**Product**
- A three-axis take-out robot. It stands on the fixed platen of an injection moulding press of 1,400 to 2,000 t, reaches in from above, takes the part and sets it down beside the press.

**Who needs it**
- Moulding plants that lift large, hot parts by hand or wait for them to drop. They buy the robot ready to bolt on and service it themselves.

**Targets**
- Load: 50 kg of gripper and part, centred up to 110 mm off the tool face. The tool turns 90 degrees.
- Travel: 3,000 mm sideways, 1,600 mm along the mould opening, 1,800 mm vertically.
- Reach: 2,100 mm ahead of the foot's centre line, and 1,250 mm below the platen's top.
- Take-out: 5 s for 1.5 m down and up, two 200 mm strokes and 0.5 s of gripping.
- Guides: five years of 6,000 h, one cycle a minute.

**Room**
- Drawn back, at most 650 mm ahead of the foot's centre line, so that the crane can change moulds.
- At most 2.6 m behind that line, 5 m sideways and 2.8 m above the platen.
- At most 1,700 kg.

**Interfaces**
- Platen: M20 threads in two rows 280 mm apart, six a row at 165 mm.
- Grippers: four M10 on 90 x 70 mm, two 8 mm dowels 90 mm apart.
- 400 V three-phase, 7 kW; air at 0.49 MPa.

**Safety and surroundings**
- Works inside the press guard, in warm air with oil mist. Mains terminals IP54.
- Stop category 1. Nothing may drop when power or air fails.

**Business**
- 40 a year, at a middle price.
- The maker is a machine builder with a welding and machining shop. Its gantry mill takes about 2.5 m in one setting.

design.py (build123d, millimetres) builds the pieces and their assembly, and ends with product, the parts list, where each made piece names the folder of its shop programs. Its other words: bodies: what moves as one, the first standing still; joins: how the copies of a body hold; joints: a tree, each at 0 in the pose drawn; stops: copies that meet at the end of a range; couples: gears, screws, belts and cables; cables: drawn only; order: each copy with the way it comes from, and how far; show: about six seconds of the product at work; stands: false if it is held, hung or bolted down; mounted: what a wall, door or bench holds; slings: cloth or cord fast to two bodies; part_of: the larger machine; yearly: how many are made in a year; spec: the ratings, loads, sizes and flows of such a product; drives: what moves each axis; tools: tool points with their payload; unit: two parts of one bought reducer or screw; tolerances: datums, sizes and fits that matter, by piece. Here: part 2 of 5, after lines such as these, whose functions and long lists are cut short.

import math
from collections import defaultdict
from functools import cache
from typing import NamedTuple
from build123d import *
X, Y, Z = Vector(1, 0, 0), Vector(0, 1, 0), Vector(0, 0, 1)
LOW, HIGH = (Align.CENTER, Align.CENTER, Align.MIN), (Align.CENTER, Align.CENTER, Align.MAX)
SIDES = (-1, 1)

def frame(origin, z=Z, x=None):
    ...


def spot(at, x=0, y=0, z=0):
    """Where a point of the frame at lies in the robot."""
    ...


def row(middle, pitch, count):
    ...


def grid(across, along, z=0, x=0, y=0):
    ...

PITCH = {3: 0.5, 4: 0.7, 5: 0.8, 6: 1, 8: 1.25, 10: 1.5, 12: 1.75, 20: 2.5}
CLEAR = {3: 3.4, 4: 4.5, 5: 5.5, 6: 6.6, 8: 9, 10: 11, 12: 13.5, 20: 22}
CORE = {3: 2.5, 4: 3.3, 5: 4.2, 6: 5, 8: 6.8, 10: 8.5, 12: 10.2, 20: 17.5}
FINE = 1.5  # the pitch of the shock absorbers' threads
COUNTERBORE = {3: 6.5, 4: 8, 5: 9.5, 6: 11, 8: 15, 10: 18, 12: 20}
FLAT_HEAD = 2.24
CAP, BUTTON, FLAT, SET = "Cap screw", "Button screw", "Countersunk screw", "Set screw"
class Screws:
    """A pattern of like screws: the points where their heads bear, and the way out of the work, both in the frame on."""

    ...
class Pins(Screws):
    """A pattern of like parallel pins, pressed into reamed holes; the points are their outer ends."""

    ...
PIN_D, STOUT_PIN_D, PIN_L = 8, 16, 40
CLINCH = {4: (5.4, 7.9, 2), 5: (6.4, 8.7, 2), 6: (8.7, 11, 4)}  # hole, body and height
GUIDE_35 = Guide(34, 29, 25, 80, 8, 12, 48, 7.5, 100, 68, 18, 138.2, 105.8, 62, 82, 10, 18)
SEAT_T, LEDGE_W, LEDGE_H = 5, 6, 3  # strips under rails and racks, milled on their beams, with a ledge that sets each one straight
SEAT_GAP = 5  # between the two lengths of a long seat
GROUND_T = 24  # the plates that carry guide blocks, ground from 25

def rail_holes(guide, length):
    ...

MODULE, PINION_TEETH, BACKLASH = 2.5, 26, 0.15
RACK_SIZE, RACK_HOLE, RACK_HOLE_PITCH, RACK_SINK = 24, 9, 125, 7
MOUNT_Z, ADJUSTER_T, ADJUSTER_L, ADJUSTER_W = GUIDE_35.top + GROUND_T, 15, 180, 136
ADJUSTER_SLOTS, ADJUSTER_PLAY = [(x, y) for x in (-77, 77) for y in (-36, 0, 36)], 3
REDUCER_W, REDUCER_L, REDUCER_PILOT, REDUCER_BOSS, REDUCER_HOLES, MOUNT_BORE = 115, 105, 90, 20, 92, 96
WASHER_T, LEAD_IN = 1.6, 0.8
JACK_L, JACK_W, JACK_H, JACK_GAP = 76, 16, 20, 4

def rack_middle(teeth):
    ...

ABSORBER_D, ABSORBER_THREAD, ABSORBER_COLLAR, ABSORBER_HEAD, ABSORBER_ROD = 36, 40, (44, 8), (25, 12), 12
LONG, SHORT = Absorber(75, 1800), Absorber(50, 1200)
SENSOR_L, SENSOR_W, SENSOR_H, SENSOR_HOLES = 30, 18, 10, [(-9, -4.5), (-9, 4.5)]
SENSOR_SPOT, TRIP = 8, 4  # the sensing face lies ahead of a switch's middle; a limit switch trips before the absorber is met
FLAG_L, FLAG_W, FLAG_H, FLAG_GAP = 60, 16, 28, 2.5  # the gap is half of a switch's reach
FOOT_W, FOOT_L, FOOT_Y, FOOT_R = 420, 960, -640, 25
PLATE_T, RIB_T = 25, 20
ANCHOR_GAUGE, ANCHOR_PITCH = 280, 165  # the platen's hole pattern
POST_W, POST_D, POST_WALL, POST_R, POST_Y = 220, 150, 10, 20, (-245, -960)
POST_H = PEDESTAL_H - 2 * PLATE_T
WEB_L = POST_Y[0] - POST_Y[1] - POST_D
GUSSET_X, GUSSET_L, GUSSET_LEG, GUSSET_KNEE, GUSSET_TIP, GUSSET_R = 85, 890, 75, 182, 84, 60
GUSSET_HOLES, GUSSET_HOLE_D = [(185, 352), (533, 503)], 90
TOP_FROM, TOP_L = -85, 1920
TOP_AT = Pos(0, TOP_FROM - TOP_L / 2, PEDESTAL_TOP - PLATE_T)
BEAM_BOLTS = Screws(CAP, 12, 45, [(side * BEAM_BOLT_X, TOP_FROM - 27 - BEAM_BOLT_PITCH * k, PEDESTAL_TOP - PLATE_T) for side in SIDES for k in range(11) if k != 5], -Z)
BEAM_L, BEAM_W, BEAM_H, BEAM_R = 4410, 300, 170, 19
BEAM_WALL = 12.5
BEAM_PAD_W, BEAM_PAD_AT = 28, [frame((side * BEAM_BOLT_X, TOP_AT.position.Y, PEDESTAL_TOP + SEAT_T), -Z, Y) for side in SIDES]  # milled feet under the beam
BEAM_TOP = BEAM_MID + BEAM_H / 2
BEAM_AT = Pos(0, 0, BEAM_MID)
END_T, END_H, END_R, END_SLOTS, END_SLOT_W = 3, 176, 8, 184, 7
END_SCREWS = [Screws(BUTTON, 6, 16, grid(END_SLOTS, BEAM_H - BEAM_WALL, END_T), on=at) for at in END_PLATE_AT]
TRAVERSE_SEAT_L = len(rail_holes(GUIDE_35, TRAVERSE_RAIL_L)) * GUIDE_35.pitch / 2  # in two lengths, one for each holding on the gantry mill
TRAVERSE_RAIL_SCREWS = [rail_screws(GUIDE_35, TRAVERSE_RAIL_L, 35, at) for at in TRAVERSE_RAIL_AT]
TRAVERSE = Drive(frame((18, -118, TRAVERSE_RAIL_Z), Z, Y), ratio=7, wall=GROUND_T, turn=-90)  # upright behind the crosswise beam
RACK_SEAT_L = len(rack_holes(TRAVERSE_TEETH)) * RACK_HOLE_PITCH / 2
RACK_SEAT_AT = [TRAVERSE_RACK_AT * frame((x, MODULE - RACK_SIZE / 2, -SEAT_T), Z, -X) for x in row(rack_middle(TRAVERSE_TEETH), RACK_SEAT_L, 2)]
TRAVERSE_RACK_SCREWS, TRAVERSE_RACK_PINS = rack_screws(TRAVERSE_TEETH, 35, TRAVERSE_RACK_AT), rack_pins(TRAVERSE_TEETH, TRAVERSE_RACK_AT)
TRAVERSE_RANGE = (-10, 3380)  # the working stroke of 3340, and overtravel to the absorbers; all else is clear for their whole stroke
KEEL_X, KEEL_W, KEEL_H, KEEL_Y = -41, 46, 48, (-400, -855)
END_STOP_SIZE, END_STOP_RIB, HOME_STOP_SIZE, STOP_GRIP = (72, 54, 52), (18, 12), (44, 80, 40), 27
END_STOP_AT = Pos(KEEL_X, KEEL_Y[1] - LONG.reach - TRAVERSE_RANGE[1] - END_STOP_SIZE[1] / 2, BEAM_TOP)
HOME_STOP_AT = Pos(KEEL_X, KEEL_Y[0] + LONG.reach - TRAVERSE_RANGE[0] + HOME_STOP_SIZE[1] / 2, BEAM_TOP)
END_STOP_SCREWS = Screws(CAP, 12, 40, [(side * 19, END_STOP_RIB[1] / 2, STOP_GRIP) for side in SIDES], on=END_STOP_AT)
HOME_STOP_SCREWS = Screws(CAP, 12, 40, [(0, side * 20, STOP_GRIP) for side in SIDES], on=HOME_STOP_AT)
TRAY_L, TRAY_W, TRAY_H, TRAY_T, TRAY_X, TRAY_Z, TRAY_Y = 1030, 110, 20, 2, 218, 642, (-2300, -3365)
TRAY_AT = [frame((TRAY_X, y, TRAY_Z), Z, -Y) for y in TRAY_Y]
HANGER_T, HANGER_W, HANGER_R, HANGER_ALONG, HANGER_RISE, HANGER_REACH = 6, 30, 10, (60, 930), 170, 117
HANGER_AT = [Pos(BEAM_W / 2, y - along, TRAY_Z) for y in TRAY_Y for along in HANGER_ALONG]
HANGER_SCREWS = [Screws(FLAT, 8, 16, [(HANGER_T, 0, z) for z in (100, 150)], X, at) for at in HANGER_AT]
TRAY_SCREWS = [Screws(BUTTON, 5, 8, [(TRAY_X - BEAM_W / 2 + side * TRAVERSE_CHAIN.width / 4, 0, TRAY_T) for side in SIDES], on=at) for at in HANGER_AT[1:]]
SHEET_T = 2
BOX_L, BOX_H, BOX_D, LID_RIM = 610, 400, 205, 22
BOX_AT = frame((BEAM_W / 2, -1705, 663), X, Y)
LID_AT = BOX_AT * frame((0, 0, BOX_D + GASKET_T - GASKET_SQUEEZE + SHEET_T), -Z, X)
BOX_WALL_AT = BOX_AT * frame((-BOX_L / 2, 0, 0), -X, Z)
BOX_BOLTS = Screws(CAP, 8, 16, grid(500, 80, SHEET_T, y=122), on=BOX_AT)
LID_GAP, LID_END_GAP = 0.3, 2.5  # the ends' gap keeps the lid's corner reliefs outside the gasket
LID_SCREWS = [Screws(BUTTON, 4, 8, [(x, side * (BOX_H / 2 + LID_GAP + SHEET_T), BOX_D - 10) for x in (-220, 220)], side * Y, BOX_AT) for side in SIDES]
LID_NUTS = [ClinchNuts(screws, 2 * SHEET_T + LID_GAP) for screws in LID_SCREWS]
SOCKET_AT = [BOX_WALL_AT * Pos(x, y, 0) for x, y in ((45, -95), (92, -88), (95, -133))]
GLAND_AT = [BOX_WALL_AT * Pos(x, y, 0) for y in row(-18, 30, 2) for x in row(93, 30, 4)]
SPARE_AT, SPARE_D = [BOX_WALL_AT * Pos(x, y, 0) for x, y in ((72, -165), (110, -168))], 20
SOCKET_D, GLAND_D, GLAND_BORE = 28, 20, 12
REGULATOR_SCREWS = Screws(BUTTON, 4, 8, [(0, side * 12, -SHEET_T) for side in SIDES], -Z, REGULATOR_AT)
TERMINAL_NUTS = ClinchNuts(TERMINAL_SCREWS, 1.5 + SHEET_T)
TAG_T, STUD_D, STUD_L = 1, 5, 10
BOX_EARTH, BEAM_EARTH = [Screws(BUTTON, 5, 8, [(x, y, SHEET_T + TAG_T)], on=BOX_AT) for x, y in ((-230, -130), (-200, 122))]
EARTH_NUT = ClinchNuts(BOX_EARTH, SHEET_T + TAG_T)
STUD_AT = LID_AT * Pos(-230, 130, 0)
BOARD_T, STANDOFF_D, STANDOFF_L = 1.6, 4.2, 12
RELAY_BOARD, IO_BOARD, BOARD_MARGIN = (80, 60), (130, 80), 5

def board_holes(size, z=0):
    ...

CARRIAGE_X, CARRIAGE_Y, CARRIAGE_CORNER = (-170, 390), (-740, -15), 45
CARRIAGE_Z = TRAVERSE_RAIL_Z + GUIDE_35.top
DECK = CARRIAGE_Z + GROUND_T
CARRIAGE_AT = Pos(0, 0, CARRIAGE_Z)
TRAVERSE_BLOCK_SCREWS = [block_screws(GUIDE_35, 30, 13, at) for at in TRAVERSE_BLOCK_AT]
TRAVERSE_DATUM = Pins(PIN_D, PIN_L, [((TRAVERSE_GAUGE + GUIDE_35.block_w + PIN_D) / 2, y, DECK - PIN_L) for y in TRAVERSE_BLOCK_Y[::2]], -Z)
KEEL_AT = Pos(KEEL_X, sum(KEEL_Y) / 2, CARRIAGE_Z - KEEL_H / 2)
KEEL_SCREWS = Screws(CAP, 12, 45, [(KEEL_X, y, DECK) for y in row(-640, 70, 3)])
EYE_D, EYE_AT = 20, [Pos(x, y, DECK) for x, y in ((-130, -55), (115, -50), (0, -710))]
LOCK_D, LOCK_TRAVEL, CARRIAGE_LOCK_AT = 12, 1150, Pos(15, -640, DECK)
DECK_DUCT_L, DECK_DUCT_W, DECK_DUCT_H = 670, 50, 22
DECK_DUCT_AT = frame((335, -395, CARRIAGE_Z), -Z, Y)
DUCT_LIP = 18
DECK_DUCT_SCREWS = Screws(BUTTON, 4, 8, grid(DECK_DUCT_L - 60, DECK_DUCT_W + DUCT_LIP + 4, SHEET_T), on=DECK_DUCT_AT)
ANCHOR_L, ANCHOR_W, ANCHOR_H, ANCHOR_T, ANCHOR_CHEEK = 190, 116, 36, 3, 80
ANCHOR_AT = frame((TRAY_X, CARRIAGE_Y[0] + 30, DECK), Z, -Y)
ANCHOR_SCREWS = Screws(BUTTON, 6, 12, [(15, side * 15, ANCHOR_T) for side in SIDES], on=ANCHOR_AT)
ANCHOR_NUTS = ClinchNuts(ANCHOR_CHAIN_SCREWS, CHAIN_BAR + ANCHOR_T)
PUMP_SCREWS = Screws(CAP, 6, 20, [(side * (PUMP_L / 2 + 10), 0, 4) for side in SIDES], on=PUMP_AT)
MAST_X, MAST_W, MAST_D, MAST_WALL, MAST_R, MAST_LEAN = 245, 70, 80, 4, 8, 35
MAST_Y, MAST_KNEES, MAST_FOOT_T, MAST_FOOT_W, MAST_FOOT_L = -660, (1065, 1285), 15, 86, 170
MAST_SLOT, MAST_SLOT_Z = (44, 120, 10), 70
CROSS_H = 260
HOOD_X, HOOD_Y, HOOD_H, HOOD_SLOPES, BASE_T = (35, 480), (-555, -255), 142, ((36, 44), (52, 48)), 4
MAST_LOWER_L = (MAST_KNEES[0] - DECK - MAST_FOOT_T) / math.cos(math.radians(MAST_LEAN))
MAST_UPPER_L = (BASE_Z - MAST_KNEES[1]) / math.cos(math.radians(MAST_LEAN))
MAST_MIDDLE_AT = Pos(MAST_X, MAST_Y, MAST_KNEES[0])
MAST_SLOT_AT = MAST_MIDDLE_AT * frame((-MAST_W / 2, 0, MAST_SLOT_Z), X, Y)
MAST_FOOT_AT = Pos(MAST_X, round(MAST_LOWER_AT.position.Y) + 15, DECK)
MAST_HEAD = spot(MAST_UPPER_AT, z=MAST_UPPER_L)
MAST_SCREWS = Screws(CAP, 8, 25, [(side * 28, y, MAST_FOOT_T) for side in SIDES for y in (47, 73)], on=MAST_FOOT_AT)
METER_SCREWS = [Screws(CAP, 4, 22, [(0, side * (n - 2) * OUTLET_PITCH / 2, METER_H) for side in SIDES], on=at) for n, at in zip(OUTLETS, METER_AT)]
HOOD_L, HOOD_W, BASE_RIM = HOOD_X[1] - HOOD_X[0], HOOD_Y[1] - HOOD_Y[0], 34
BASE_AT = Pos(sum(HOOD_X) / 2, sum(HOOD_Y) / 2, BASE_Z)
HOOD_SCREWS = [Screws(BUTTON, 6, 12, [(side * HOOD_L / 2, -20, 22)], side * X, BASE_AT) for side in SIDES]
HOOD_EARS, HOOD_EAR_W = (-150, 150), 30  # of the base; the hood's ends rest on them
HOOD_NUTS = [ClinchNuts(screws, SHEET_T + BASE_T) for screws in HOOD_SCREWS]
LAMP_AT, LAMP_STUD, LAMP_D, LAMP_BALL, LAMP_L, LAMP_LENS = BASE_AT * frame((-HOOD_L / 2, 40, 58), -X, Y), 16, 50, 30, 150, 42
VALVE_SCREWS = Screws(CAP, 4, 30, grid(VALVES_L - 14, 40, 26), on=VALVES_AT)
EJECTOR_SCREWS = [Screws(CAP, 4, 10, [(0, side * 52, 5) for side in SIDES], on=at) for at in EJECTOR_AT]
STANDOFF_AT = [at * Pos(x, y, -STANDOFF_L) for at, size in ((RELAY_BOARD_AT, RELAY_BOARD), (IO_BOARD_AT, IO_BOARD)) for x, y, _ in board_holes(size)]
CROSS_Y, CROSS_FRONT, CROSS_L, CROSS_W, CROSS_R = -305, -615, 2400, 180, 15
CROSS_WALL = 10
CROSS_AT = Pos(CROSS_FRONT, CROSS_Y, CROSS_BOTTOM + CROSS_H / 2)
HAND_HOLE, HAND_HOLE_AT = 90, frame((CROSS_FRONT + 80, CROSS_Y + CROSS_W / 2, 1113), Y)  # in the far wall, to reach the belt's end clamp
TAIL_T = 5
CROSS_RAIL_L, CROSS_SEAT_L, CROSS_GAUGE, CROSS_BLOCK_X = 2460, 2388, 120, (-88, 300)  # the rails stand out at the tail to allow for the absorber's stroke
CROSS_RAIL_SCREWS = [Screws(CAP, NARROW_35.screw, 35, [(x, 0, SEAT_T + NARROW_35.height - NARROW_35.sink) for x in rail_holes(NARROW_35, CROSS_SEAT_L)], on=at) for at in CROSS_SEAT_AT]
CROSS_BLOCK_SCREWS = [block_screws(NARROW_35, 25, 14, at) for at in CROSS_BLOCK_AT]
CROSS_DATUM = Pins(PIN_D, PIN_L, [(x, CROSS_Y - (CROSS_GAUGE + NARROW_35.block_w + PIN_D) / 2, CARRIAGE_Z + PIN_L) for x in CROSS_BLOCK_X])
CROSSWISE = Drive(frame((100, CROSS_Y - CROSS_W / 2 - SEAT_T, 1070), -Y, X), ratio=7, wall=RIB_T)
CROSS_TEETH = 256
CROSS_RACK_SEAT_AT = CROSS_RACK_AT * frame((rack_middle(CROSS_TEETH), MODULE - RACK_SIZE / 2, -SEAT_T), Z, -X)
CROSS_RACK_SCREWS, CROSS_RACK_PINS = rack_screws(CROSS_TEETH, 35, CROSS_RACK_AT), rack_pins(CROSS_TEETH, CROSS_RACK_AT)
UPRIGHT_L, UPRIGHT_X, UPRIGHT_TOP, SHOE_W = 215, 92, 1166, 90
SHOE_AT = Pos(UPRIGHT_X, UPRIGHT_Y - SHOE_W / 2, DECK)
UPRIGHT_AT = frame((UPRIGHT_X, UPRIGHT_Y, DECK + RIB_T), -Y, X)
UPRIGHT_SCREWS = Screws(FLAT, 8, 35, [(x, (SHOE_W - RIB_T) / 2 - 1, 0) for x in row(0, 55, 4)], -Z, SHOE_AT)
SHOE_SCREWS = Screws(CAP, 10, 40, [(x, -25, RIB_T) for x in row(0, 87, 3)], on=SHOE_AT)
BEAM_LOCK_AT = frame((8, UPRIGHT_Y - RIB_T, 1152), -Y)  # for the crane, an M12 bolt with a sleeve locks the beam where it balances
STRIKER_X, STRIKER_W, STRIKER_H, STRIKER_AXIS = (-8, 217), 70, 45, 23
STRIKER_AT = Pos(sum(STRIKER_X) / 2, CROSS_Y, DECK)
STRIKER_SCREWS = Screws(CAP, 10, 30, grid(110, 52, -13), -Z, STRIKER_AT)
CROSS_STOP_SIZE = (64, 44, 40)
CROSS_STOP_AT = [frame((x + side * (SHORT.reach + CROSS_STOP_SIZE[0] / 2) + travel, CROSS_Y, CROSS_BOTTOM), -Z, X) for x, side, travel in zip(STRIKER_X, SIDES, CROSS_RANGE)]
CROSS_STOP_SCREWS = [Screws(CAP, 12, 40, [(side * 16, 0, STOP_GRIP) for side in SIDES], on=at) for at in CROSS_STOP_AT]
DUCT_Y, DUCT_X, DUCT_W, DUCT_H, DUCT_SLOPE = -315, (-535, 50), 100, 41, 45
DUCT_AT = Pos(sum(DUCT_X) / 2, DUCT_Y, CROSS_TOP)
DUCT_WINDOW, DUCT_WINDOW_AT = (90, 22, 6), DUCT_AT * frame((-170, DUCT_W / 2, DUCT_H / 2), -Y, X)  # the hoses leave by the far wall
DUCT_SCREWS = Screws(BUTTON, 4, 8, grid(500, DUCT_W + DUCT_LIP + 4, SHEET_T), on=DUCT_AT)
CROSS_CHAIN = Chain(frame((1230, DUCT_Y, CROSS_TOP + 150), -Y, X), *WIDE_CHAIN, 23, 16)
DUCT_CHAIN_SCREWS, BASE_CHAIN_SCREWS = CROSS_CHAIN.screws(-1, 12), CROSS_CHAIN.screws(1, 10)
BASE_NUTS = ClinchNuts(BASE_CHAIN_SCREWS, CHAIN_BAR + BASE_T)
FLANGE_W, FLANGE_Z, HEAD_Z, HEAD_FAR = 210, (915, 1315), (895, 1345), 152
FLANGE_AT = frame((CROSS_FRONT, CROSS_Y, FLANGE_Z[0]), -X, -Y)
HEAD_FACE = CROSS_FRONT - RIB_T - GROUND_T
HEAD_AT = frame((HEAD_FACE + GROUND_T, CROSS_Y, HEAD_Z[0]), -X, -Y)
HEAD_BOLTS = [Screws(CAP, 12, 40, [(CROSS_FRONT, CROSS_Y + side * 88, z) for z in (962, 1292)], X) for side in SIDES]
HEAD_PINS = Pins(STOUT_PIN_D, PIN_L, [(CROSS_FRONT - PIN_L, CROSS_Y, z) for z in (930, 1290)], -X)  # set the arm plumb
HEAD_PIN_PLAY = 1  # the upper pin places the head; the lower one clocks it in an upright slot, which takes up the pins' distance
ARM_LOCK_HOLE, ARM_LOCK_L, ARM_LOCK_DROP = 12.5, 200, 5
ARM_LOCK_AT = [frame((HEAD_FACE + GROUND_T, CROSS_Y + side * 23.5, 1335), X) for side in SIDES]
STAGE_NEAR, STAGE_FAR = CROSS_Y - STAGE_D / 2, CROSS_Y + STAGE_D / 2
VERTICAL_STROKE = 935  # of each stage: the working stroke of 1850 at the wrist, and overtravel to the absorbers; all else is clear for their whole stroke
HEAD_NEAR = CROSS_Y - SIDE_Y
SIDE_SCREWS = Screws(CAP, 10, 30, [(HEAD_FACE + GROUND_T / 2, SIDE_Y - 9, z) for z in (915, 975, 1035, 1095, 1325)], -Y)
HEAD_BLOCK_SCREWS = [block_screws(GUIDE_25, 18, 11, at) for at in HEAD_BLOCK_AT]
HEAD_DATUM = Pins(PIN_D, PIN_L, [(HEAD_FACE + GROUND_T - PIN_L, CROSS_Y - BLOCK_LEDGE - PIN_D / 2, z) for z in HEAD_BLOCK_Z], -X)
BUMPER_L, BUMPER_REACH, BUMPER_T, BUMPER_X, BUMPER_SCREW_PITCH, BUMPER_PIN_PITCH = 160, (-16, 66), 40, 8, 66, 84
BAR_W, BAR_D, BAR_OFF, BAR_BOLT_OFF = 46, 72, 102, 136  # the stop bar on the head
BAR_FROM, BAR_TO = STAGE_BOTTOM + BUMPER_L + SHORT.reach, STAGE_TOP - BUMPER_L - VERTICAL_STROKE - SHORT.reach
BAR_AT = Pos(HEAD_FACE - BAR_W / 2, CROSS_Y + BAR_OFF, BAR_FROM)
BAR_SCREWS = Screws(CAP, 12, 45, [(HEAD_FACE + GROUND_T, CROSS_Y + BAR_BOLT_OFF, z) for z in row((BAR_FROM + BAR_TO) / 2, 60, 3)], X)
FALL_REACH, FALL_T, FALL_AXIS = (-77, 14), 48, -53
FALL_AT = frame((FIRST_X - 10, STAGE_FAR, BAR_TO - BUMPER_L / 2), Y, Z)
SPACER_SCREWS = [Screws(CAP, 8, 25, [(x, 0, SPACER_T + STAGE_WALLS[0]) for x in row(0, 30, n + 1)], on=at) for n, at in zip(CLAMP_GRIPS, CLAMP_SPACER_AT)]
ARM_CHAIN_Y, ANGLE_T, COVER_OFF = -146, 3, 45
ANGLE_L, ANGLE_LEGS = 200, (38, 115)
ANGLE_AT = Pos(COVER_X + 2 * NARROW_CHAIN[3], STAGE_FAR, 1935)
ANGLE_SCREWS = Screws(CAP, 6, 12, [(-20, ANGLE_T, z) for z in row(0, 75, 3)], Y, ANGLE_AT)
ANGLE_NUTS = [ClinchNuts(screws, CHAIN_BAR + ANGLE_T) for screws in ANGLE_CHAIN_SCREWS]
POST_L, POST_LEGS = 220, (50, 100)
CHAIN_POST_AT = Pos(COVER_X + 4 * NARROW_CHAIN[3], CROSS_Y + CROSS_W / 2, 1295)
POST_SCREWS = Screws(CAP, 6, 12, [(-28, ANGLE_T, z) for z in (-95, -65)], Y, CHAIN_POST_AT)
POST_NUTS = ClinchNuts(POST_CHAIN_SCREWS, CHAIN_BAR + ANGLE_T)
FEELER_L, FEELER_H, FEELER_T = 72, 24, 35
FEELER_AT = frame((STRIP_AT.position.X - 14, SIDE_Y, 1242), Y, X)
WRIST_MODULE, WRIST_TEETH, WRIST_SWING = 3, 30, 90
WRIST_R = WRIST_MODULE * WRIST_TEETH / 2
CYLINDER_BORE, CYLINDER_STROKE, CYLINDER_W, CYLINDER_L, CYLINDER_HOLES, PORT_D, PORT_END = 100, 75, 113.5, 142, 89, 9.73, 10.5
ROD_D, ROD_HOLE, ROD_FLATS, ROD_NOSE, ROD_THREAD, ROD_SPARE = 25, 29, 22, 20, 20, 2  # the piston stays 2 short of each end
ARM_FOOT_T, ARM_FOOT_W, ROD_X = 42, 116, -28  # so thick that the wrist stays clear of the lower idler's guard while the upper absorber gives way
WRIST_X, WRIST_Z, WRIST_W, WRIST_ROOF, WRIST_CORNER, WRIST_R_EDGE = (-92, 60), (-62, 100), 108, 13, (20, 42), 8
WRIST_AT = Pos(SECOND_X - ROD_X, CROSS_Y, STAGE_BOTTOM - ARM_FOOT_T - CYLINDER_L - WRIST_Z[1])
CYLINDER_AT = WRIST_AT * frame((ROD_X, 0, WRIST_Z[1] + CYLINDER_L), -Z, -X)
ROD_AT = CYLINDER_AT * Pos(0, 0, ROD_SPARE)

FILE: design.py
ELBOW_AT = [CYLINDER_AT * frame((CYLINDER_W / 2, 0, z), X, x) for z, x in ((PORT_END, Z), (CYLINDER_L - PORT_END, -Y))]
REED_OFF, REED_L = 19, 24
REED_AT = [CYLINDER_AT * frame((side * REED_OFF, -CYLINDER_W / 2, CYLINDER_L / 2 + side * 26), Z, -Y) for side in SIDES]
SLIDER_BACK, SLIDER_FOOT, SLIDER_W, LUG_H, LUG_REACH, LUG_STEP, PAD_T, PAD_Z = -66, -14, 24, 20, -16, 3, 8, (-35, 75)
WRIST_RACK_W, SLIDER_PINS, SLIDER_PIN_D, SLIDER_PIN_L = 30, [(-57.5, 0), (-57.5, 55)], 8, 80
SLIDER_TOP = round(spot(ROD_AT, z=CYLINDER_L + ROD_NOSE).Z - WRIST_AT.position.Z, 1)
# The rod's screw goes in from below, through the housing's floor; a step on the slider holds the rod by its flat meanwhile.
ROD_SCREW, ROD_SCREW_HOLE = Screws(CAP, 12, 35, [(ROD_X, 0, SLIDER_TOP - LUG_H)], -Z, WRIST_AT), 19.5
STEP_X = ROD_X - ROD_FLATS / 2 - 0.1
WRIST_RACK_AT = [WRIST_AT * Pos(0, side * (SLIDER_W + WRIST_RACK_W) / 2, 0) for side in SIDES]
SLIDER_PIN_AT = [WRIST_AT * frame((x, -SLIDER_PIN_L / 2, z), Y) for x, z in SLIDER_PINS]
WRIST_ROOM_R, WRIST_ROOM_BACK, WRIST_ROOM_TO = WRIST_R + WRIST_MODULE + 2, SLIDER_BACK - PAD_T - 0.1, (LUG_REACH + 12, WRIST_MODULE + 1 - WRIST_R)
PAD_AT = WRIST_AT * frame((WRIST_ROOM_BACK, 0, sum(PAD_Z) / 2), X, Z)
PAD_SCREWS = Screws(CAP, 5, 16, [(WRIST_X[0] + 9, 0, z) for z in (-5, 25)], -X, WRIST_AT)
WRIST_BEARING, WRIST_COVER_T, WRIST_RIM, WRIST_NECK, WRIST_SHOULDER, WRIST_PILOT = (70, 90, 10), 14, (14, 42), 28, 76, (30, 4)
WRIST_SEAT, WRIST_JOURNAL = WRIST_BEARING[1] - 0.02, WRIST_BEARING[0] + 0.01  # N7 and k5
WRIST_SHAFT_AT = WRIST_AT * frame((0, 0, 0), Y, X)
WRIST_COVER_AT = [WRIST_AT * frame((0, side * WRIST_W / 2, 0), side * Y, X) for side in SIDES]
WRIST_COVER_HOLES, WRIST_DOWELS, DOWEL_D, DOWEL_L = [(-83, -14), (-83, 88), (47, -49), (47, 88)], [(-83, 52), (47, 55)], 10, 24
WRIST_COVER_SCREWS = [Screws(CAP, 6, 20, [(x, side * (WRIST_W / 2 + 7), z) for x, z in WRIST_COVER_HOLES], side * Y, WRIST_AT) for side in SIDES]
# A round dowel places each cover, and a diamond pin clocks it: its two lands stand across the line to the dowel, and so take up the holes' distance
DIAMOND, DIAMOND_PLAY = (8, 13), 0.02  # the diagonals of its flanks, which leave lands of 2; the play of the lands in the cover
DIAMOND_SHANK, DIAMOND_COLLAR, COLLAR_RECESS = DOWEL_D + 0.02, (13, 2), (14, 2.2)  # p6; the collar is shut in between housing and cover
DOWEL_LINE = Plane.XZ.from_local_coords(Vector(WRIST_DOWELS[1]) - Vector(WRIST_DOWELS[0]))
DIAMOND_AT, DOWEL_AT = [[WRIST_AT * frame((x, side * (WRIST_W - DOWEL_L) / 2, z), side * Y, DOWEL_LINE) for side in SIDES] for x, z in WRIST_DOWELS]
FLIP_OFF, FLIP_T, FLIP_R, FLIP_REACH, FLIP_CIRCLE, FLIP_WINDOW, FLIP_WINDOW_AT = WRIST_W / 2 + WRIST_COVER_T + 1, 16, 52, 98, 54, 28, (-62, 22)
FLIP_AT = [WRIST_AT * frame((0, side * FLIP_OFF, 0), side * Y, X) for side in SIDES]
# On the far side: a cam on the flip meets a shock absorber at 0 and at 90 degrees. Their noses are the stops, which are set by screwing them in or out.
CAM_T, CAM_FACE, CAM_REACH, CAM_AT = 18, 36, 67, FLIP_AT[1] * Pos(0, 0, FLIP_T)
FLIP_SCREWS = [Screws(CAP, 6, length, [(FLIP_CIRCLE / 2 * math.cos(k * math.pi / 4), FLIP_CIRCLE / 2 * math.sin(k * math.pi / 4), seat) for k in range(8)], on=at)
               for at, length, seat in zip(FLIP_AT, (20, 35), (9, FLIP_T + 8))]
BRACKET_SIZE, DAMPER_D, DAMPER_L, DAMPER_X = (150, 30, 45), 20, 80, 55
BRACKET_AT = WRIST_COVER_AT[1] * Pos(0, -73, WRIST_COVER_T)
BRACKET_SCREWS = Screws(CAP, 8, 40, [(x, 0, 28) for x in row(0, 33, 3)], on=BRACKET_AT)
BRACKET_PINS = Pins(PIN_D, PIN_L, [(side * 16.5, 0, PIN_L - WRIST_COVER_T + 1) for side in SIDES], on=BRACKET_AT)
DAMPER_AT = [WRIST_AT * Pos(side * DAMPER_X, FLIP_OFF + FLIP_T + DAMPER_D / 2 + 1, CAM_FACE) for side in SIDES]
DAMPER_NUT_AT = [at * Pos(0, 0, spot(BRACKET_AT, y=-BRACKET_SIZE[1] / 2).Z - at.position.Z) for at in DAMPER_AT]
TOOL_T, TOOL_HOLES, TOOL_DOWELS = 18, (90, 70), 90  # the tool face: four M10 and two dowels of 8
TOOL_AT = WRIST_AT * frame((-FLIP_REACH, 0, 0), -X, Y)
TOOL_SCREWS = Screws(CAP, 6, 20, [(side * (FLIP_OFF + FLIP_T / 2), y, 9) for side in SIDES for y in (-43, 0, 43)], on=TOOL_AT)
COUPLER_AT, COUPLER_SIZE = WRIST_AT * frame((WRIST_X[0], 0, 73), -X, Y), (104, 30, 20)  # 4 behind the tool face, with its outlets at the sides
COUPLER_SCREWS = Screws(CAP, 4, 25, [(side * 22, 6, 15) for side in SIDES], on=COUPLER_AT)

# ---------------------------------------------------------------- Shock absorbers, switches and their flags

LONG_AT = [frame((KEEL_X, y, KEEL_AT.position.Z), -side * Y) for y, side in zip(KEEL_Y, SIDES)]
SHORT_AT = [
    *[frame((x, CROSS_Y, DECK + STRIKER_AXIS), side * X, Y) for x, side in zip(STRIKER_X, SIDES)],
    BAR_AT * Pos(0, 0, BAR_TO - BAR_FROM),
    BAR_AT * frame((0, 0, 0), -Z),
    FALL_AT * frame((BUMPER_L / 2, FALL_AXIS, FALL_T / 2), X),
]
KEEL_SENSOR_Y, BAR_SENSOR_Z, BAR_SENSOR_OFF, DECK_SENSOR_OFF = -665, (1180, 1265), 92, -14
# The home stop and the crosswise stops are their switches' flags.
SENSOR_AT = [
    frame((KEEL_X + HOME_STOP_SIZE[0] / 2, KEEL_Y[0] + LONG.reach + TRIP, CARRIAGE_Z), -Z, -X),
    frame((KEEL_X + KEEL_W / 2, KEEL_SENSOR_Y, KEEL_AT.position.Z - 8), X, Y),
    *[frame((x + side * (SHORT.reach + TRIP - SENSOR_SPOT), CROSS_Y + DECK_SENSOR_OFF, DECK), Z, side * X) for x, side in zip(STRIKER_X, SIDES)],
    *[frame((HEAD_FACE - BAR_W, CROSS_Y + BAR_SENSOR_OFF, z), -X, Z) for z in BAR_SENSOR_Z],
    FEELER_AT * frame((16, 0, FEELER_T), Z, -X),
]
SENSOR_SCREWS = [Screws(CAP, 3, 12, [(x, y, 6) for x, y in SENSOR_HOLES], on=at) for at in SENSOR_AT]
FLAG_OFF, FLAG_LEAD = SENSOR_H + FLAG_GAP + FLAG_W / 2, FLAG_L / 2 - TRIP
FLAG_AT = [
    frame((KEEL_X + KEEL_W / 2 + FLAG_OFF, KEEL_SENSOR_Y + SENSOR_SPOT - TRAVERSE_RANGE[1] - FLAG_LEAD, BEAM_TOP), Z, Y),
    *[frame((HEAD_FACE - BAR_W - FLAG_OFF, STAGE_FAR, z + SENSOR_SPOT + travel + side * FLAG_LEAD), Y, Z) for z, travel, side in zip(BAR_SENSOR_Z, (0, VERTICAL_STROKE), SIDES)],
]
FLAG_SCREWS = [Screws(CAP, 5, 30, [(side * 18, 0, 22) for side in SIDES], on=at) for at in FLAG_AT]

# ================================================================ Features that many pieces share


def clearance(patterns, at, depth, sink=0):
    """Clearance holes under the heads; sink is how far a counterbore rises above them."""
    for screws in patterns:
        with Locations(*screws.on(at)):
            Cylinder(CLEAR[screws.d] / 2, depth, align=HIGH, mode=Mode.SUBTRACT)
            if sink:
                Cylinder(COUNTERBORE[screws.d] / 2, sink, align=LOW, mode=Mode.SUBTRACT)
            if screws.kind == FLAT:
                Cone(screws.d / 2, FLAT_HEAD * screws.d / 2, (FLAT_HEAD - 1) * screws.d / 2, align=HIGH, mode=Mode.SUBTRACT)


def tapped(patterns, at, depth):
    """Threads through a wall whose far face lies within depth under the heads."""
    for screws in patterns:
        with Locations(*screws.on(at)):
            Cylinder(screws.d / 2, depth, align=HIGH, mode=Mode.SUBTRACT)


@cache
def thread_hole(d, depth, core, drilled):
    """A thread down from z = 0, and the tap drill's run-out and point below it."""
    with BuildPart() as hole:
        with BuildSketch(Plane.XZ):
            Polygon((0, 0), (0, -drilled - 0.3 * core), (core / 2, -drilled), (core / 2, -depth), (d / 2, -depth), (d / 2, 0), align=None)
        revolve(axis=Axis.Z)
    return hole.part


def blind(places, d, depth):
    hole = thread_hole(d, depth, CORE[d], depth + 3 * PITCH[d])
    with Locations(*places):
        add(hole, mode=Mode.SUBTRACT)


def tapped_blind(patterns, at):
    for screws in patterns:
        blind(screws.on(at), screws.d, screws.length + 2 * PITCH[screws.d])


def bores(places, d, depth):
    with Locations(*places):
        Cylinder(d / 2, depth, align=HIGH, mode=Mode.SUBTRACT)


def pin_holes(patterns, at, above=0):
    """Reamed holes, from so far above the pins' outer ends to past their tips."""
    for pins in patterns:
        bores(pins.on(at, -above), pins.d, above + pins.length + 2)


def absorber_holes(absorber, places):  # M36 x 1.5, and room for the body below it
    hole = thread_hole(ABSORBER_D, ABSORBER_THREAD + 2 * FINE, ABSORBER_D - FINE, absorber.body + 1)
    with Locations(*places):
        add(hole, mode=Mode.SUBTRACT)


def lead_in(place, d):
    """The chamfer at the mouth of a bore."""
    with Locations(place):
        Cone(d / 2, d / 2 + LEAD_IN, LEAD_IN, align=HIGH, mode=Mode.SUBTRACT)


def seen(at, places):
    return [at.inverse() * place for place in places]


def clinch_holes(patterns, at, t):
    for nuts in patterns:
        bores(seen(at, nuts.places), CLINCH[nuts.d][0], t)


def window(place, size, t):
    """An opening with round corners in a wall that lies above the place."""
    with BuildSketch(Plane(place), mode=Mode.PRIVATE) as opening:
        RectangleRounded(*size)
    extrude(Plane(place) * opening.sketch_local, amount=t, mode=Mode.SUBTRACT)


def span(x, y, z, mode=Mode.ADD):
    """A block between the given limits."""
    with Locations((min(x), min(y), min(z))):
        Box(abs(x[1] - x[0]), abs(y[1] - y[0]), abs(z[1] - z[0]), align=Align.MIN, mode=mode)


@cache
def box_section(w, h, wall, r):
    with BuildSketch() as section:
        RectangleRounded(w, h, r)
        if r > wall:
            RectangleRounded(w - 2 * wall, h - 2 * wall, r - wall, mode=Mode.SUBTRACT)
        else:
            Rectangle(w - 2 * wall, h - 2 * wall, mode=Mode.SUBTRACT)
    return section.sketch


def folded(points, t, r):
    """The section of sheet t thick, bent with the inside radius r; points run along its middle."""
    with BuildSketch() as section:
        with BuildLine() as middle:
            FilletPolyline(*points, radius=r + t / 2)
        centre = middle.wire()
        edges = []
        for side in SIDES:
            for edge in centre.order_edges():
                marks = [edge @ u + (edge % u).cross(Z) * side * t / 2 for u in (0, 0.5, 1)]
                edges.append(Edge.make_line(marks[0], marks[2]) if edge.geom_type == GeomType.LINE else Edge.make_three_point_arc(*marks))
        for a, b in ((points[0], points[1]), (points[-1], points[-2])):
            across = (Vector(b) - Vector(a)).normalized().cross(Z) * t / 2
            edges.append(Edge.make_line(Vector(a) - across, Vector(a) + across))
        add(Face(Wire(edges)))
    return section.sketch


def rim(a, b, height, t, ears=0):
    """A wall bent up from the sheet's edge a to b, which has the sheet on its left; ears widen it to close a corner."""
    along = (Vector(b) - Vector(a)).normalized()
    length = (Vector(b) - Vector(a)).length
    root = Plane(Vector(b), x_dir=along.cross(Z), z_dir=-along)
    with BuildPart() as wall:
        with BuildSketch(root):
            with Locations((0, 2 * t)):
                Circle(2 * t)
                Circle(t, mode=Mode.SUBTRACT)
                Rectangle(2 * t, 2 * t, align=(Align.MIN, Align.MAX), mode=Mode.INTERSECT)
        extrude(amount=length)
        with BuildSketch(root.offset(-ears)):
            with Locations((t, 2 * t)):
                Rectangle(t, height - 2 * t, align=Align.MIN)
        extrude(amount=length + 2 * ears)
    return wall.part


@cache
def pan(length, width, height, t):
    """A tray with four walls; each corner has a relief and a gap."""
    corners = [(x * (length / 2 - 2 * t), y * (width / 2 - 2 * t)) for x, y in ((-1, -1), (1, -1), (1, 1), (-1, 1))]
    walls = [rim(a, b, height, t, t - 0.3) for a, b in zip(corners, corners[1:] + corners[:1])]
    with BuildPart() as tray:
        Box(length - 4 * t, width - 4 * t, t, align=LOW)
        add(walls)
    return tray.part


@cache
def gear(module, teeth):
    """Involute teeth of 20 degrees, one of them on the +x axis."""
    r, pressure = module * teeth / 2, math.radians(20)
    base, root = r * math.cos(pressure), r - 1.25 * module
    involute = lambda radius: math.tan(math.acos(base / radius)) - math.acos(base / radius)
    half = lambda radius: (math.pi * module - 2 * BACKLASH) / (4 * r) + involute(r) - involute(radius)
    start = max(base, r - 0.85 * module)
    flank = [(radius, half(radius)) for radius in (start, (start + r + module) / 2, r + module)]
    foot = (root, half(start) + 0.36 * module / root)
    blend = (root + 0.12 * module, half(start) + 0.1 * module / root)
    polar = lambda k, side, mark: (mark[0] * math.cos(2 * math.pi * k / teeth + side * mark[1]), mark[0] * math.sin(2 * math.pi * k / teeth + side * mark[1]))
    edges = []
    for k in range(teeth):
        for side in SIDES:
            edges.append(Edge.make_three_point_arc(*[polar(k, side, mark) for mark in (foot, blend, flank[0])]))
            edges.append(Edge.make_three_point_arc(*[polar(k, side, mark) for mark in flank]))
        edges.append(Edge.make_three_point_arc(*[polar(k, side, flank[-1]) for side in (-1, 0, 1)]))
        edges.append(Edge.make_line(polar(k, 1, foot), polar(k + 1, -1, foot)))
    return Face(Wire(edges))


def rack_gap(module):
    """A tooth gap about x = 0, with the pitch line at y = 0 and the teeth toward +y."""
    half = lambda y: math.pi * module / 4 + y * math.tan(math.radians(20))
    return [(side * half(y), y) for side, y in ((-1, module), (-1, -1.25 * module), (1, -1.25 * module), (1, module))]


# ================================================================ Pedestal


def make_foot():
    with BuildPart() as foot:
        with BuildSketch():
            RectangleRounded(FOOT_W, FOOT_L, FOOT_R)
            with GridLocations(ANCHOR_GAUGE, ANCHOR_PITCH, 2, 6):
                Circle(CLEAR[20] / 2, mode=Mode.SUBTRACT)
            with Locations(*[(0, y - FOOT_Y) for y in POST_Y]):
                Circle(20, mode=Mode.SUBTRACT)  # vents the posts
        extrude(amount=PLATE_T)
    return foot.part


def make_post():
    section = box_section(POST_W, POST_D, POST_WALL, POST_R)
    with BuildPart() as post:
        extrude(section, amount=POST_H)
    return post.part


def make_web():
    with BuildPart() as web:
        Box(WEB_L, POST_H, RIB_T, align=(Align.CENTER, Align.MIN, Align.MIN))
    return web.part


def make_gusset():
    with BuildPart() as gusset:
        with BuildSketch() as outline:
            Polygon((0, 0), (GUSSET_LEG, 0), (GUSSET_LEG, GUSSET_KNEE), (GUSSET_L, POST_H - GUSSET_TIP), (GUSSET_L, POST_H), (0, POST_H), align=None)
            fillet(outline.vertices().sort_by_distance((GUSSET_LEG, GUSSET_KNEE))[0], GUSSET_R)
            with Locations(*GUSSET_HOLES):
                Circle(GUSSET_HOLE_D / 2, mode=Mode.SUBTRACT)
        extrude(amount=RIB_T)
    return gusset.part


def make_tip_plate():
    with BuildPart() as plate:
        Box(2 * GUSSET_X - RIB_T, GUSSET_TIP, RIB_T, align=LOW)
    return plate.part


def make_top_plate():
    with BuildPart() as plate:
        with BuildSketch():
            RectangleRounded(BEAM_W, TOP_L, 10)
        extrude(amount=PLATE_T)
        clearance([BEAM_BOLTS], TOP_AT, PLATE_T)
    return plate.part


# ================================================================ Traverse


def make_traverse_beam():
    section = box_section(BEAM_W, BEAM_H, BEAM_WALL, BEAM_R)
    with BuildPart() as beam:
        extrude(Plane.XZ * section, amount=BEAM_L)
        tapped([BEAM_BOLTS, *TRAVERSE_RAIL_SCREWS, TRAVERSE_RACK_SCREWS, END_STOP_SCREWS, HOME_STOP_SCREWS, FLAG_SCREWS[0], *HANGER_SCREWS, BOX_BOLTS, BEAM_EARTH], BEAM_AT, 60)
        tapped_blind(END_SCREWS, BEAM_AT)
        pin_holes([TRAVERSE_RACK_PINS], BEAM_AT)
        bores(seen(BEAM_AT, [CARRIAGE_LOCK_AT * Pos(0, -LOCK_TRAVEL, BEAM_TOP - DECK)]), LOCK_D, BEAM_WALL)
    return beam.part


def make_beam_pad():
    with BuildPart() as pad:
        Box(TOP_L, BEAM_PAD_W, SEAT_T, align=LOW)
        clearance([BEAM_BOLTS], BEAM_PAD_AT[0], PLATE_T + SEAT_T)
    return pad.part


def seat(length, width):
    """A strip under a rail or rack of that width, with its ledge toward +y."""
    span((-length / 2, length / 2), (-width / 2, width / 2 + LEDGE_W), (0, SEAT_T))
    span((-length / 2, length / 2), (width / 2, width / 2 + LEDGE_W), (0, SEAT_T + LEDGE_H))


def rail_seat(length):
    with BuildPart() as strip:
        seat(length, GUIDE_35.width)
        bores([(x, 0, SEAT_T) for x in rail_holes(GUIDE_35, length)], CLEAR[GUIDE_35.screw], SEAT_T)
    return strip.part


def rack_seat(length, at, screws, pins):
    with BuildPart() as strip:
        seat(length, RACK_SIZE)
        clearance([screws], at, RACK_SIZE + SEAT_T)
        pin_holes([pins], at)
    return strip.part


def make_traverse_rail_seat():
    return rail_seat(TRAVERSE_SEAT_L - SEAT_GAP)


def make_rack_seat():
    return rack_seat(RACK_SEAT_L - SEAT_GAP, RACK_SEAT_AT[0], TRAVERSE_RACK_SCREWS, TRAVERSE_RACK_PINS)


def make_end_plate():
    with BuildPart() as plate:
        with BuildSketch():
            RectangleRounded(BEAM_W, END_H, END_R)
            with Locations(*grid(END_SLOTS, END_H)):
                SlotCenterToCenter(END_H - BEAM_H + BEAM_WALL, END_SLOT_W, rotation=90, mode=Mode.SUBTRACT)
        extrude(amount=END_T)
    return plate.part


def make_end_stop():  # two ribs prop it against the blow
    (width, length, height), (rib, proud) = END_STOP_SIZE, END_STOP_RIB
    with BuildPart() as stop:
        with BuildSketch() as outline:
            Rectangle(width, length)
            chamfer(outline.vertices(), 3)
            with Locations((0, -length / 2)):
                RectangleRounded(width - 2 * rib, 2 * proud, 11, mode=Mode.SUBTRACT)
        extrude(amount=height)
        clearance([END_STOP_SCREWS], END_STOP_AT, STOP_GRIP, height)
    return stop.part


def make_home_stop():  # low enough for the carriage to pass over
    with BuildPart() as stop:
        Box(*HOME_STOP_SIZE, align=LOW)
        clearance([HOME_STOP_SCREWS], HOME_STOP_AT, STOP_GRIP, HOME_STOP_SIZE[2])
    return stop.part


def make_flag():
    with BuildPart() as flag:
        Box(FLAG_L, FLAG_W, FLAG_H, align=LOW)
        clearance(FLAG_SCREWS[:1], FLAG_AT[0], FLAG_H, FLAG_H)
    return flag.part


def channel(length, width, height, t):
    """An open channel along +x, its floor on z = 0."""
    y = (width - t) / 2
    section = folded([(-y, height), (-y, t / 2), (y, t / 2), (y, height)], t, t)
    with BuildPart() as part:
        extrude(Plane.YZ * section, amount=length, dir=X)
    return part.part


def make_chain_tray():
    blank = channel(TRAY_L, TRAY_W, TRAY_H, TRAY_T)
    with BuildPart() as tray:
        add(blank)
        clearance(TRAY_SCREWS[1:], TRAY_AT[1], TRAY_T)
    return tray.part


def make_tray_hanger():
    t = HANGER_T
    section = folded([(t / 2, HANGER_RISE), (t / 2, -t / 2), (HANGER_REACH, -t / 2)], t, HANGER_R)
    with BuildPart() as hanger:
        extrude(Plane.XZ * section, amount=HANGER_W / 2, both=True)
        clearance(HANGER_SCREWS[1:2], HANGER_AT[1], t)
        tapped(TRAY_SCREWS[:1], HANGER_AT[1], 10)
    return hanger.part


def make_service_box():
    blank = channel(BOX_L - 2 * SHEET_T, BOX_H, BOX_D, SHEET_T)
    with BuildPart() as box:
        add(Pos(SHEET_T - BOX_L / 2, 0, 0) * blank)
        clearance([BOX_BOLTS, BEAM_EARTH], BOX_AT, SHEET_T + TAG_T)
        clinch_holes([*LID_NUTS, TERMINAL_NUTS, EARTH_NUT], BOX_AT, SHEET_T)
        bores(seen(BOX_AT, [at * Pos(0, 0, SHEET_T) for at in STANDOFF_AT[:4]]), STANDOFF_D, SHEET_T)
    return box.part


def make_box_end():
    with BuildPart() as end:
        with BuildSketch() as outline:
            Rectangle(BOX_D, BOX_H, align=(Align.MIN, Align.CENTER))
            fillet(outline.vertices().group_by(Axis.X)[0], 2 * SHEET_T)
        extrude(amount=-SHEET_T)
    return end.part


def make_plug_wall():
    blank = make_box_end()
    with BuildPart() as wall:
        add(blank)
        clearance([REGULATOR_SCREWS], BOX_WALL_AT, SHEET_T)
        bores(seen(BOX_WALL_AT, SOCKET_AT), SOCKET_D + 0.5, SHEET_T)
        bores(seen(BOX_WALL_AT, GLAND_AT), GLAND_D + 0.5, SHEET_T)
        bores(seen(BOX_WALL_AT, SPARE_AT), SPARE_D, SHEET_T)
    return wall.part


def make_service_lid():
    blank = pan(BOX_L + 2 * (SHEET_T + LID_END_GAP), BOX_H + 2 * (SHEET_T + LID_GAP), LID_RIM, SHEET_T)
    with BuildPart() as lid:
        add(blank)
        clearance(LID_SCREWS, LID_AT, SHEET_T)
        bores(seen(LID_AT, [STUD_AT * Pos(0, 0, SHEET_T)]), STUD_D, SHEET_T)
    return lid.part


def bare_board(size):
    with BuildPart() as board:
        with BuildSketch():
            Rectangle(*size)
            with Locations(*board_holes(size)):
                Circle(1.6, mode=Mode.SUBTRACT)
        extrude(amount=BOARD_T)
    return board.part


def make_brake_board():
    return bare_board(RELAY_BOARD)


def make_valve_board():
    return bare_board(IO_BOARD)


# ================================================================ Carriage


def drive_seat(drive, at, t):
    """What a plate needs to carry a drive: room for the pinion and threads for its screws."""
    bores(seen(at, [drive.plate_at]), MOUNT_BORE, t)
    tapped([drive.plate_screws, drive.jack_mount], at, 50)
    tapped_blind([drive.oiler_screws], at)

def make_carriage():
    with BuildPart() as plate:
        with BuildSketch() as outline:
            with Locations((CARRIAGE_X[0], CARRIAGE_Y[0])):
                Rectangle(CARRIAGE_X[1] - CARRIAGE_X[0], CARRIAGE_Y[1] - CARRIAGE_Y[0], align=Align.MIN)
            chamfer(outline.vertices().group_by(Axis.Y)[-1], CARRIAGE_CORNER)
            fillet(outline.vertices(), 10)
        extrude(amount=GROUND_T)
        drive_seat(TRAVERSE, CARRIAGE_AT, GROUND_T)
        clearance([*TRAVERSE_BLOCK_SCREWS, *CROSS_BLOCK_SCREWS, STRIKER_SCREWS], CARRIAGE_AT, GROUND_T, GROUND_T)
        clearance([KEEL_SCREWS], CARRIAGE_AT, GROUND_T)
        tapped([SHOE_SCREWS, MAST_SCREWS, PUMP_SCREWS, ANCHOR_SCREWS], CARRIAGE_AT, 60)
        tapped_blind([SENSOR_SCREWS[0], *SENSOR_SCREWS[2:4], DECK_DUCT_SCREWS], CARRIAGE_AT)
        pin_holes([TRAVERSE_DATUM, CROSS_DATUM], CARRIAGE_AT)
        bores(seen(CARRIAGE_AT, EYE_AT), EYE_D, GROUND_T)
        bores(seen(CARRIAGE_AT, [CARRIAGE_LOCK_AT]), CLEAR[LOCK_D], GROUND_T)
    return plate.part


def make_keel():
    with BuildPart() as keel:
        Box(KEEL_W, KEEL_Y[0] - KEEL_Y[1], KEEL_H)
        tapped_blind([KEEL_SCREWS, SENSOR_SCREWS[1]], KEEL_AT)
        absorber_holes(LONG, seen(KEEL_AT, LONG_AT))
    return keel.part


def make_striker():
    with BuildPart() as striker:
        Box(STRIKER_X[1] - STRIKER_X[0], STRIKER_W, STRIKER_H, align=LOW)
        tapped_blind([STRIKER_SCREWS], STRIKER_AT)
        absorber_holes(SHORT, seen(STRIKER_AT, SHORT_AT[:2]))
    return striker.part


def top_hat(length, width, height):
    """A duct along x, its two lips on z = 0."""
    t, y = SHEET_T, (width - SHEET_T) / 2
    half = [(width / 2 + DUCT_LIP, t / 2), (y, t / 2), (y, height - t / 2)]
    section = folded(half + [(-u, v) for u, v in half[::-1]], t, t)
    with BuildPart() as duct:
        extrude(Plane.YZ * section, amount=length / 2, both=True)
    return duct.part


def make_deck_duct():
    blank = top_hat(DECK_DUCT_L, DECK_DUCT_W, DECK_DUCT_H)
    with BuildPart() as duct:
        add(blank)
        clearance([DECK_DUCT_SCREWS], DECK_DUCT_AT, SHEET_T)
    return duct.part


def make_adjusting_plate():
    with BuildPart() as plate:
        with BuildSketch():
            RectangleRounded(ADJUSTER_L, ADJUSTER_W, 6)
            Circle(REDUCER_PILOT / 2, mode=Mode.SUBTRACT)
            with Locations(*ADJUSTER_SLOTS):
                SlotCenterToCenter(2 * ADJUSTER_PLAY, CLEAR[8], rotation=90, mode=Mode.SUBTRACT)
        extrude(amount=ADJUSTER_T)
        lead_in((0, 0, ADJUSTER_T), REDUCER_PILOT)
        clearance([TRAVERSE.reducer_screws], TRAVERSE.plate_at, ADJUSTER_T, ADJUSTER_T)
    return plate.part


def make_jack_block():
    with BuildPart() as block:
        Box(JACK_L, JACK_W, JACK_H, align=LOW)
        clearance([TRAVERSE.jack_mount], TRAVERSE.jack_at, JACK_H)
        tapped([TRAVERSE.jack_screws], TRAVERSE.jack_at, 40)
    return block.part


def make_drive_shoe():
    with BuildPart() as shoe:
        Box(UPRIGHT_L, SHOE_W, RIB_T, align=LOW)
        clearance([UPRIGHT_SCREWS, SHOE_SCREWS], SHOE_AT, RIB_T)
    return shoe.part


def make_drive_upright():
    with BuildPart() as upright:
        with BuildSketch() as outline:
            Rectangle(UPRIGHT_L, UPRIGHT_TOP - DECK - RIB_T, align=(Align.CENTER, Align.MIN))
            chamfer(outline.vertices().group_by(Axis.Y)[-1], 12)
        extrude(amount=RIB_T)
        drive_seat(CROSSWISE, UPRIGHT_AT, RIB_T)
        tapped_blind([UPRIGHT_SCREWS], UPRIGHT_AT)
        bores(seen(UPRIGHT_AT, [BEAM_LOCK_AT]), CLEAR[LOCK_D], RIB_T)
    return upright.part


def make_chain_anchor():
    t, y, tongue = ANCHOR_T, ANCHOR_W / 2 - 2 * ANCHOR_T, ANCHOR_L - ANCHOR_CHEEK
    walls = [rim((tongue, -y), (ANCHOR_L, -y), ANCHOR_H, t), rim((ANCHOR_L, y), (tongue, y), ANCHOR_H, t)]
    with BuildPart() as anchor:
        with BuildSketch():
            Rectangle(ANCHOR_L, 2 * y, align=(Align.MIN, Align.CENTER))
            with Locations((0, y), (0, -y)):
                Rectangle(2 * tongue, 2 * t, mode=Mode.SUBTRACT)  # relief beside the bends
        extrude(amount=t)
        add(walls)
        clearance([ANCHOR_SCREWS], ANCHOR_AT, t)
        clinch_holes([ANCHOR_NUTS], ANCHOR_AT, t)
    return anchor.part


def mast_tube(length, start, end):
    """A length of the mast, its ends mitred about x."""
    section = box_section(MAST_W, MAST_D, MAST_WALL, MAST_R)
    with BuildPart() as tube:
        extrude(Pos(0, 0, -MAST_D) * section, amount=length + 2 * MAST_D)
        split(bisect_by=Plane(Rot(start, 0, 0)), keep=Keep.TOP)
        split(bisect_by=Plane(Pos(0, 0, length) * Rot(end, 0, 0)), keep=Keep.BOTTOM)
    return tube.part


MAST_CUTS = {
    "lower": (MAST_LOWER_L, -MAST_LEAN, -MAST_LEAN / 2),
    "middle": (MAST_KNEES[1] - MAST_KNEES[0], MAST_LEAN / 2, -MAST_LEAN / 2),
    "upper": (MAST_UPPER_L, MAST_LEAN / 2, MAST_LEAN),
}


def make_mast_lower():
    return mast_tube(*MAST_CUTS["lower"])


def make_mast_middle():
    blank = mast_tube(*MAST_CUTS["middle"])
    with BuildPart() as tube:
        add(blank)
        window(MAST_MIDDLE_AT.inverse() * MAST_SLOT_AT, MAST_SLOT, MAST_WALL)
        tapped(METER_SCREWS, MAST_MIDDLE_AT, 30)
    return tube.part


def make_mast_upper():
    return mast_tube(*MAST_CUTS["upper"])


def make_mast_foot():
    with BuildPart() as foot:
        with BuildSketch():
            RectangleRounded(MAST_FOOT_W, MAST_FOOT_L, 6)
        extrude(amount=MAST_FOOT_T)
        clearance([MAST_SCREWS], MAST_FOOT_AT, MAST_FOOT_T)
    return foot.part


def make_valve_base():
    t = BASE_T
    x, y, chain = HOOD_L / 2 - SHEET_T - 2 * t, HOOD_W / 2 - SHEET_T - 1, DUCT_Y - BASE_AT.position.Y - CROSS_CHAIN.width / 2 - 10
    walls = [rim((-x, y), (-x, -y), BASE_RIM, t), rim((x, -y), (x, chain), BASE_RIM, t)]
    with BuildPart() as base:
        with BuildSketch():
            Rectangle(2 * x, 2 * y)
            with Locations(*[(ear, 0) for ear in HOOD_EARS]):
                Rectangle(HOOD_EAR_W, HOOD_W)
            with Locations((x - t, chain)):
                Rectangle(t, 2 * y, align=Align.MIN, mode=Mode.SUBTRACT)  # relief beside the short rim
            with Locations(*seen(BASE_AT, [Pos(MAST_HEAD)])):
                RectangleRounded(MAST_W - 2 * MAST_WALL, MAST_D, MAST_R, mode=Mode.SUBTRACT)
        extrude(amount=t)
        add(walls)
        tapped([VALVE_SCREWS, *EJECTOR_SCREWS], BASE_AT, 30)
        clinch_holes([*HOOD_NUTS, BASE_NUTS], BASE_AT, t)
        bores(seen(BASE_AT, [at * Pos(0, 0, t) for at in STANDOFF_AT[4:]]), STANDOFF_D, t)
    return base.part


def hood_outline(inset):
    """The hood's side view, from its front foot over the top to its rear foot."""
    (front_x, front_z), (rear_x, rear_z) = HOOD_SLOPES
    x = HOOD_L / 2
    outer = [Vector(*p) for p in ((-x, 0), (-x, HOOD_H - front_z), (front_x - x, HOOD_H), (x - rear_x, HOOD_H), (x, HOOD_H - rear_z), (x, 0))]
    inward = [(b - a).normalized().cross(Z) for a, b in zip(outer, outer[1:])]
    return [tuple(p + (m + n) * inset / (1 + m.dot(n)))[:2] for p, m, n in zip(outer, inward[:1] + inward, inward + inward[-1:])]


def make_hood():
    section = folded(hood_outline(SHEET_T / 2), SHEET_T, SHEET_T)
    chain = DUCT_Y - BASE_AT.position.Y
    with BuildPart() as hood:
        extrude(Plane.XZ * section, amount=HOOD_W / 2 - SHEET_T, both=True)
        span((HOOD_L / 2 - SHEET_T, HOOD_L / 2), (chain - CROSS_CHAIN.width / 2 - 3, chain + CROSS_CHAIN.width / 2 + 3), (0, BASE_T + CROSS_CHAIN.height + 4), Mode.SUBTRACT)
        clearance(HOOD_SCREWS, BASE_AT, SHEET_T)
        bores(seen(BASE_AT, [LAMP_AT]), LAMP_STUD + 0.5, SHEET_T)
    return hood.part


def make_hood_end():
    with BuildPart() as end:
        with BuildSketch() as outline:
            Polygon(*hood_outline(0)[::-1], align=None)
            fillet([v for v in outline.vertices() if v.Y > 0], 2 * SHEET_T)
            with Locations(*[(ear, 0) for ear in HOOD_EARS]):
                Rectangle(HOOD_EAR_W + 1, 2 * BASE_T, mode=Mode.SUBTRACT)
        extrude(amount=SHEET_T)
    return end.part


# ================================================================ Crosswise beam and head


def make_crosswise_beam():
    section = box_section(CROSS_W, CROSS_H, CROSS_WALL, CROSS_R)
    with BuildPart() as beam:
        extrude(Plane.YZ * section, amount=CROSS_L)
        bores(seen(CROSS_AT, [HAND_HOLE_AT]), HAND_HOLE, CROSS_WALL)
        tapped([*CROSS_RAIL_SCREWS, CROSS_RACK_SCREWS, *CROSS_STOP_SCREWS, DUCT_SCREWS, DUCT_CHAIN_SCREWS, POST_SCREWS], CROSS_AT, 50)
        pin_holes([CROSS_RACK_PINS], CROSS_AT)
        bores(seen(CROSS_AT, [BEAM_LOCK_AT]), LOCK_D, MOUNT_Z + SEAT_T + CROSS_WALL)
    return beam.part


def make_crosswise_rail_seat():
    return rail_seat(CROSS_SEAT_L)


def make_crosswise_rack_seat():
    return rack_seat(2 * rack_middle(CROSS_TEETH), CROSS_RACK_SEAT_AT, CROSS_RACK_SCREWS, CROSS_RACK_PINS)


def make_tail_plate():
    with BuildPart() as plate:
        with BuildSketch():
            RectangleRounded(CROSS_W - CROSS_WALL, CROSS_H - CROSS_WALL, CROSS_R - CROSS_WALL / 2)
        extrude(amount=TAIL_T)
    return plate.part


def make_beam_flange():
    with BuildPart() as flange:
        with BuildSketch():
            RectangleRounded(FLANGE_W, FLANGE_Z[1] - FLANGE_Z[0], 10, align=(Align.CENTER, Align.MIN))
            with Locations((0, CROSS_AT.position.Z - FLANGE_Z[0])):
                RectangleRounded(110, 190, 25, mode=Mode.SUBTRACT)  # room for the end clamp's screws
        extrude(amount=RIB_T)
        clearance(HEAD_BOLTS, FLANGE_AT, RIB_T)
        pin_holes([HEAD_PINS], FLANGE_AT)
    return flange.part


def make_crosswise_stop():
    with BuildPart() as stop:
        Box(*CROSS_STOP_SIZE, align=LOW)
        clearance(CROSS_STOP_SCREWS[:1], CROSS_STOP_AT[0], STOP_GRIP, CROSS_STOP_SIZE[2])
    return stop.part


def make_cable_duct():
    t, x = SHEET_T, (DUCT_X[1] - DUCT_X[0]) / 2
    blank = top_hat(2 * x, DUCT_W, DUCT_H)
    with BuildPart() as duct:
        add(blank)
        with BuildSketch(Plane.XZ):
            Polygon((x, 2 * t), (x, DUCT_H), (x - DUCT_SLOPE, DUCT_H), (x - DUCT_SLOPE, DUCT_H - 2 * t), align=None)
            mirror(about=Plane.YZ)
        extrude(amount=DUCT_W, both=True, mode=Mode.SUBTRACT)
        window(DUCT_AT.inverse() * DUCT_WINDOW_AT, DUCT_WINDOW, t)
        clearance([DUCT_SCREWS], DUCT_AT, t)
    return duct.part


def chain_angle(length, legs, at, screws, nuts):
    """An upright angle: one leg lies on y = 0, the other stands out from it with its face on x = 0."""
    t = ANGLE_T
    section = folded([(-legs[0], t / 2), (-t / 2, t / 2), (-t / 2, legs[1])], t, t)
    with BuildPart() as angle:
        extrude(section, amount=length / 2, both=True)
        clearance([screws], at, t)
        clinch_holes(nuts, at, t)
    return angle.part


def make_chain_post():
    return chain_angle(POST_L, POST_LEGS, CHAIN_POST_AT, POST_SCREWS, [POST_NUTS])


def make_chain_angle():
    return chain_angle(ANGLE_L, ANGLE_LEGS, ANGLE_AT, ANGLE_SCREWS, ANGLE_NUTS)


def make_head_plate():
    with BuildPart() as plate:
        span((-HEAD_FAR, HEAD_NEAR), (0, HEAD_Z[1] - HEAD_Z[0]), (0, GROUND_T))
        clearance([*HEAD_BLOCK_SCREWS, SPACER_SCREWS[0]], HEAD_AT, GROUND_T, GROUND_T)
        clearance([BAR_SCREWS], HEAD_AT, GROUND_T)
        tapped(HEAD_BOLTS, HEAD_AT, 60)
        pin_holes([HEAD_DATUM], HEAD_AT, GROUND_T)
        bores(seen(HEAD_AT, ARM_LOCK_AT), ARM_LOCK_HOLE, GROUND_T)
        lower, upper = [(place.position.X, place.position.Y) for place in HEAD_PINS.on(HEAD_AT)]
        with BuildSketch():
            with Locations(upper):
                Circle(HEAD_PINS.d / 2)
            with Locations(lower):
                SlotCenterToCenter(2 * HEAD_PIN_PLAY, HEAD_PINS.d, rotation=90)
        extrude(amount=GROUND_T, mode=Mode.SUBTRACT)
        tapped_blind([SIDE_SCREWS], HEAD_AT)
    return plate.part
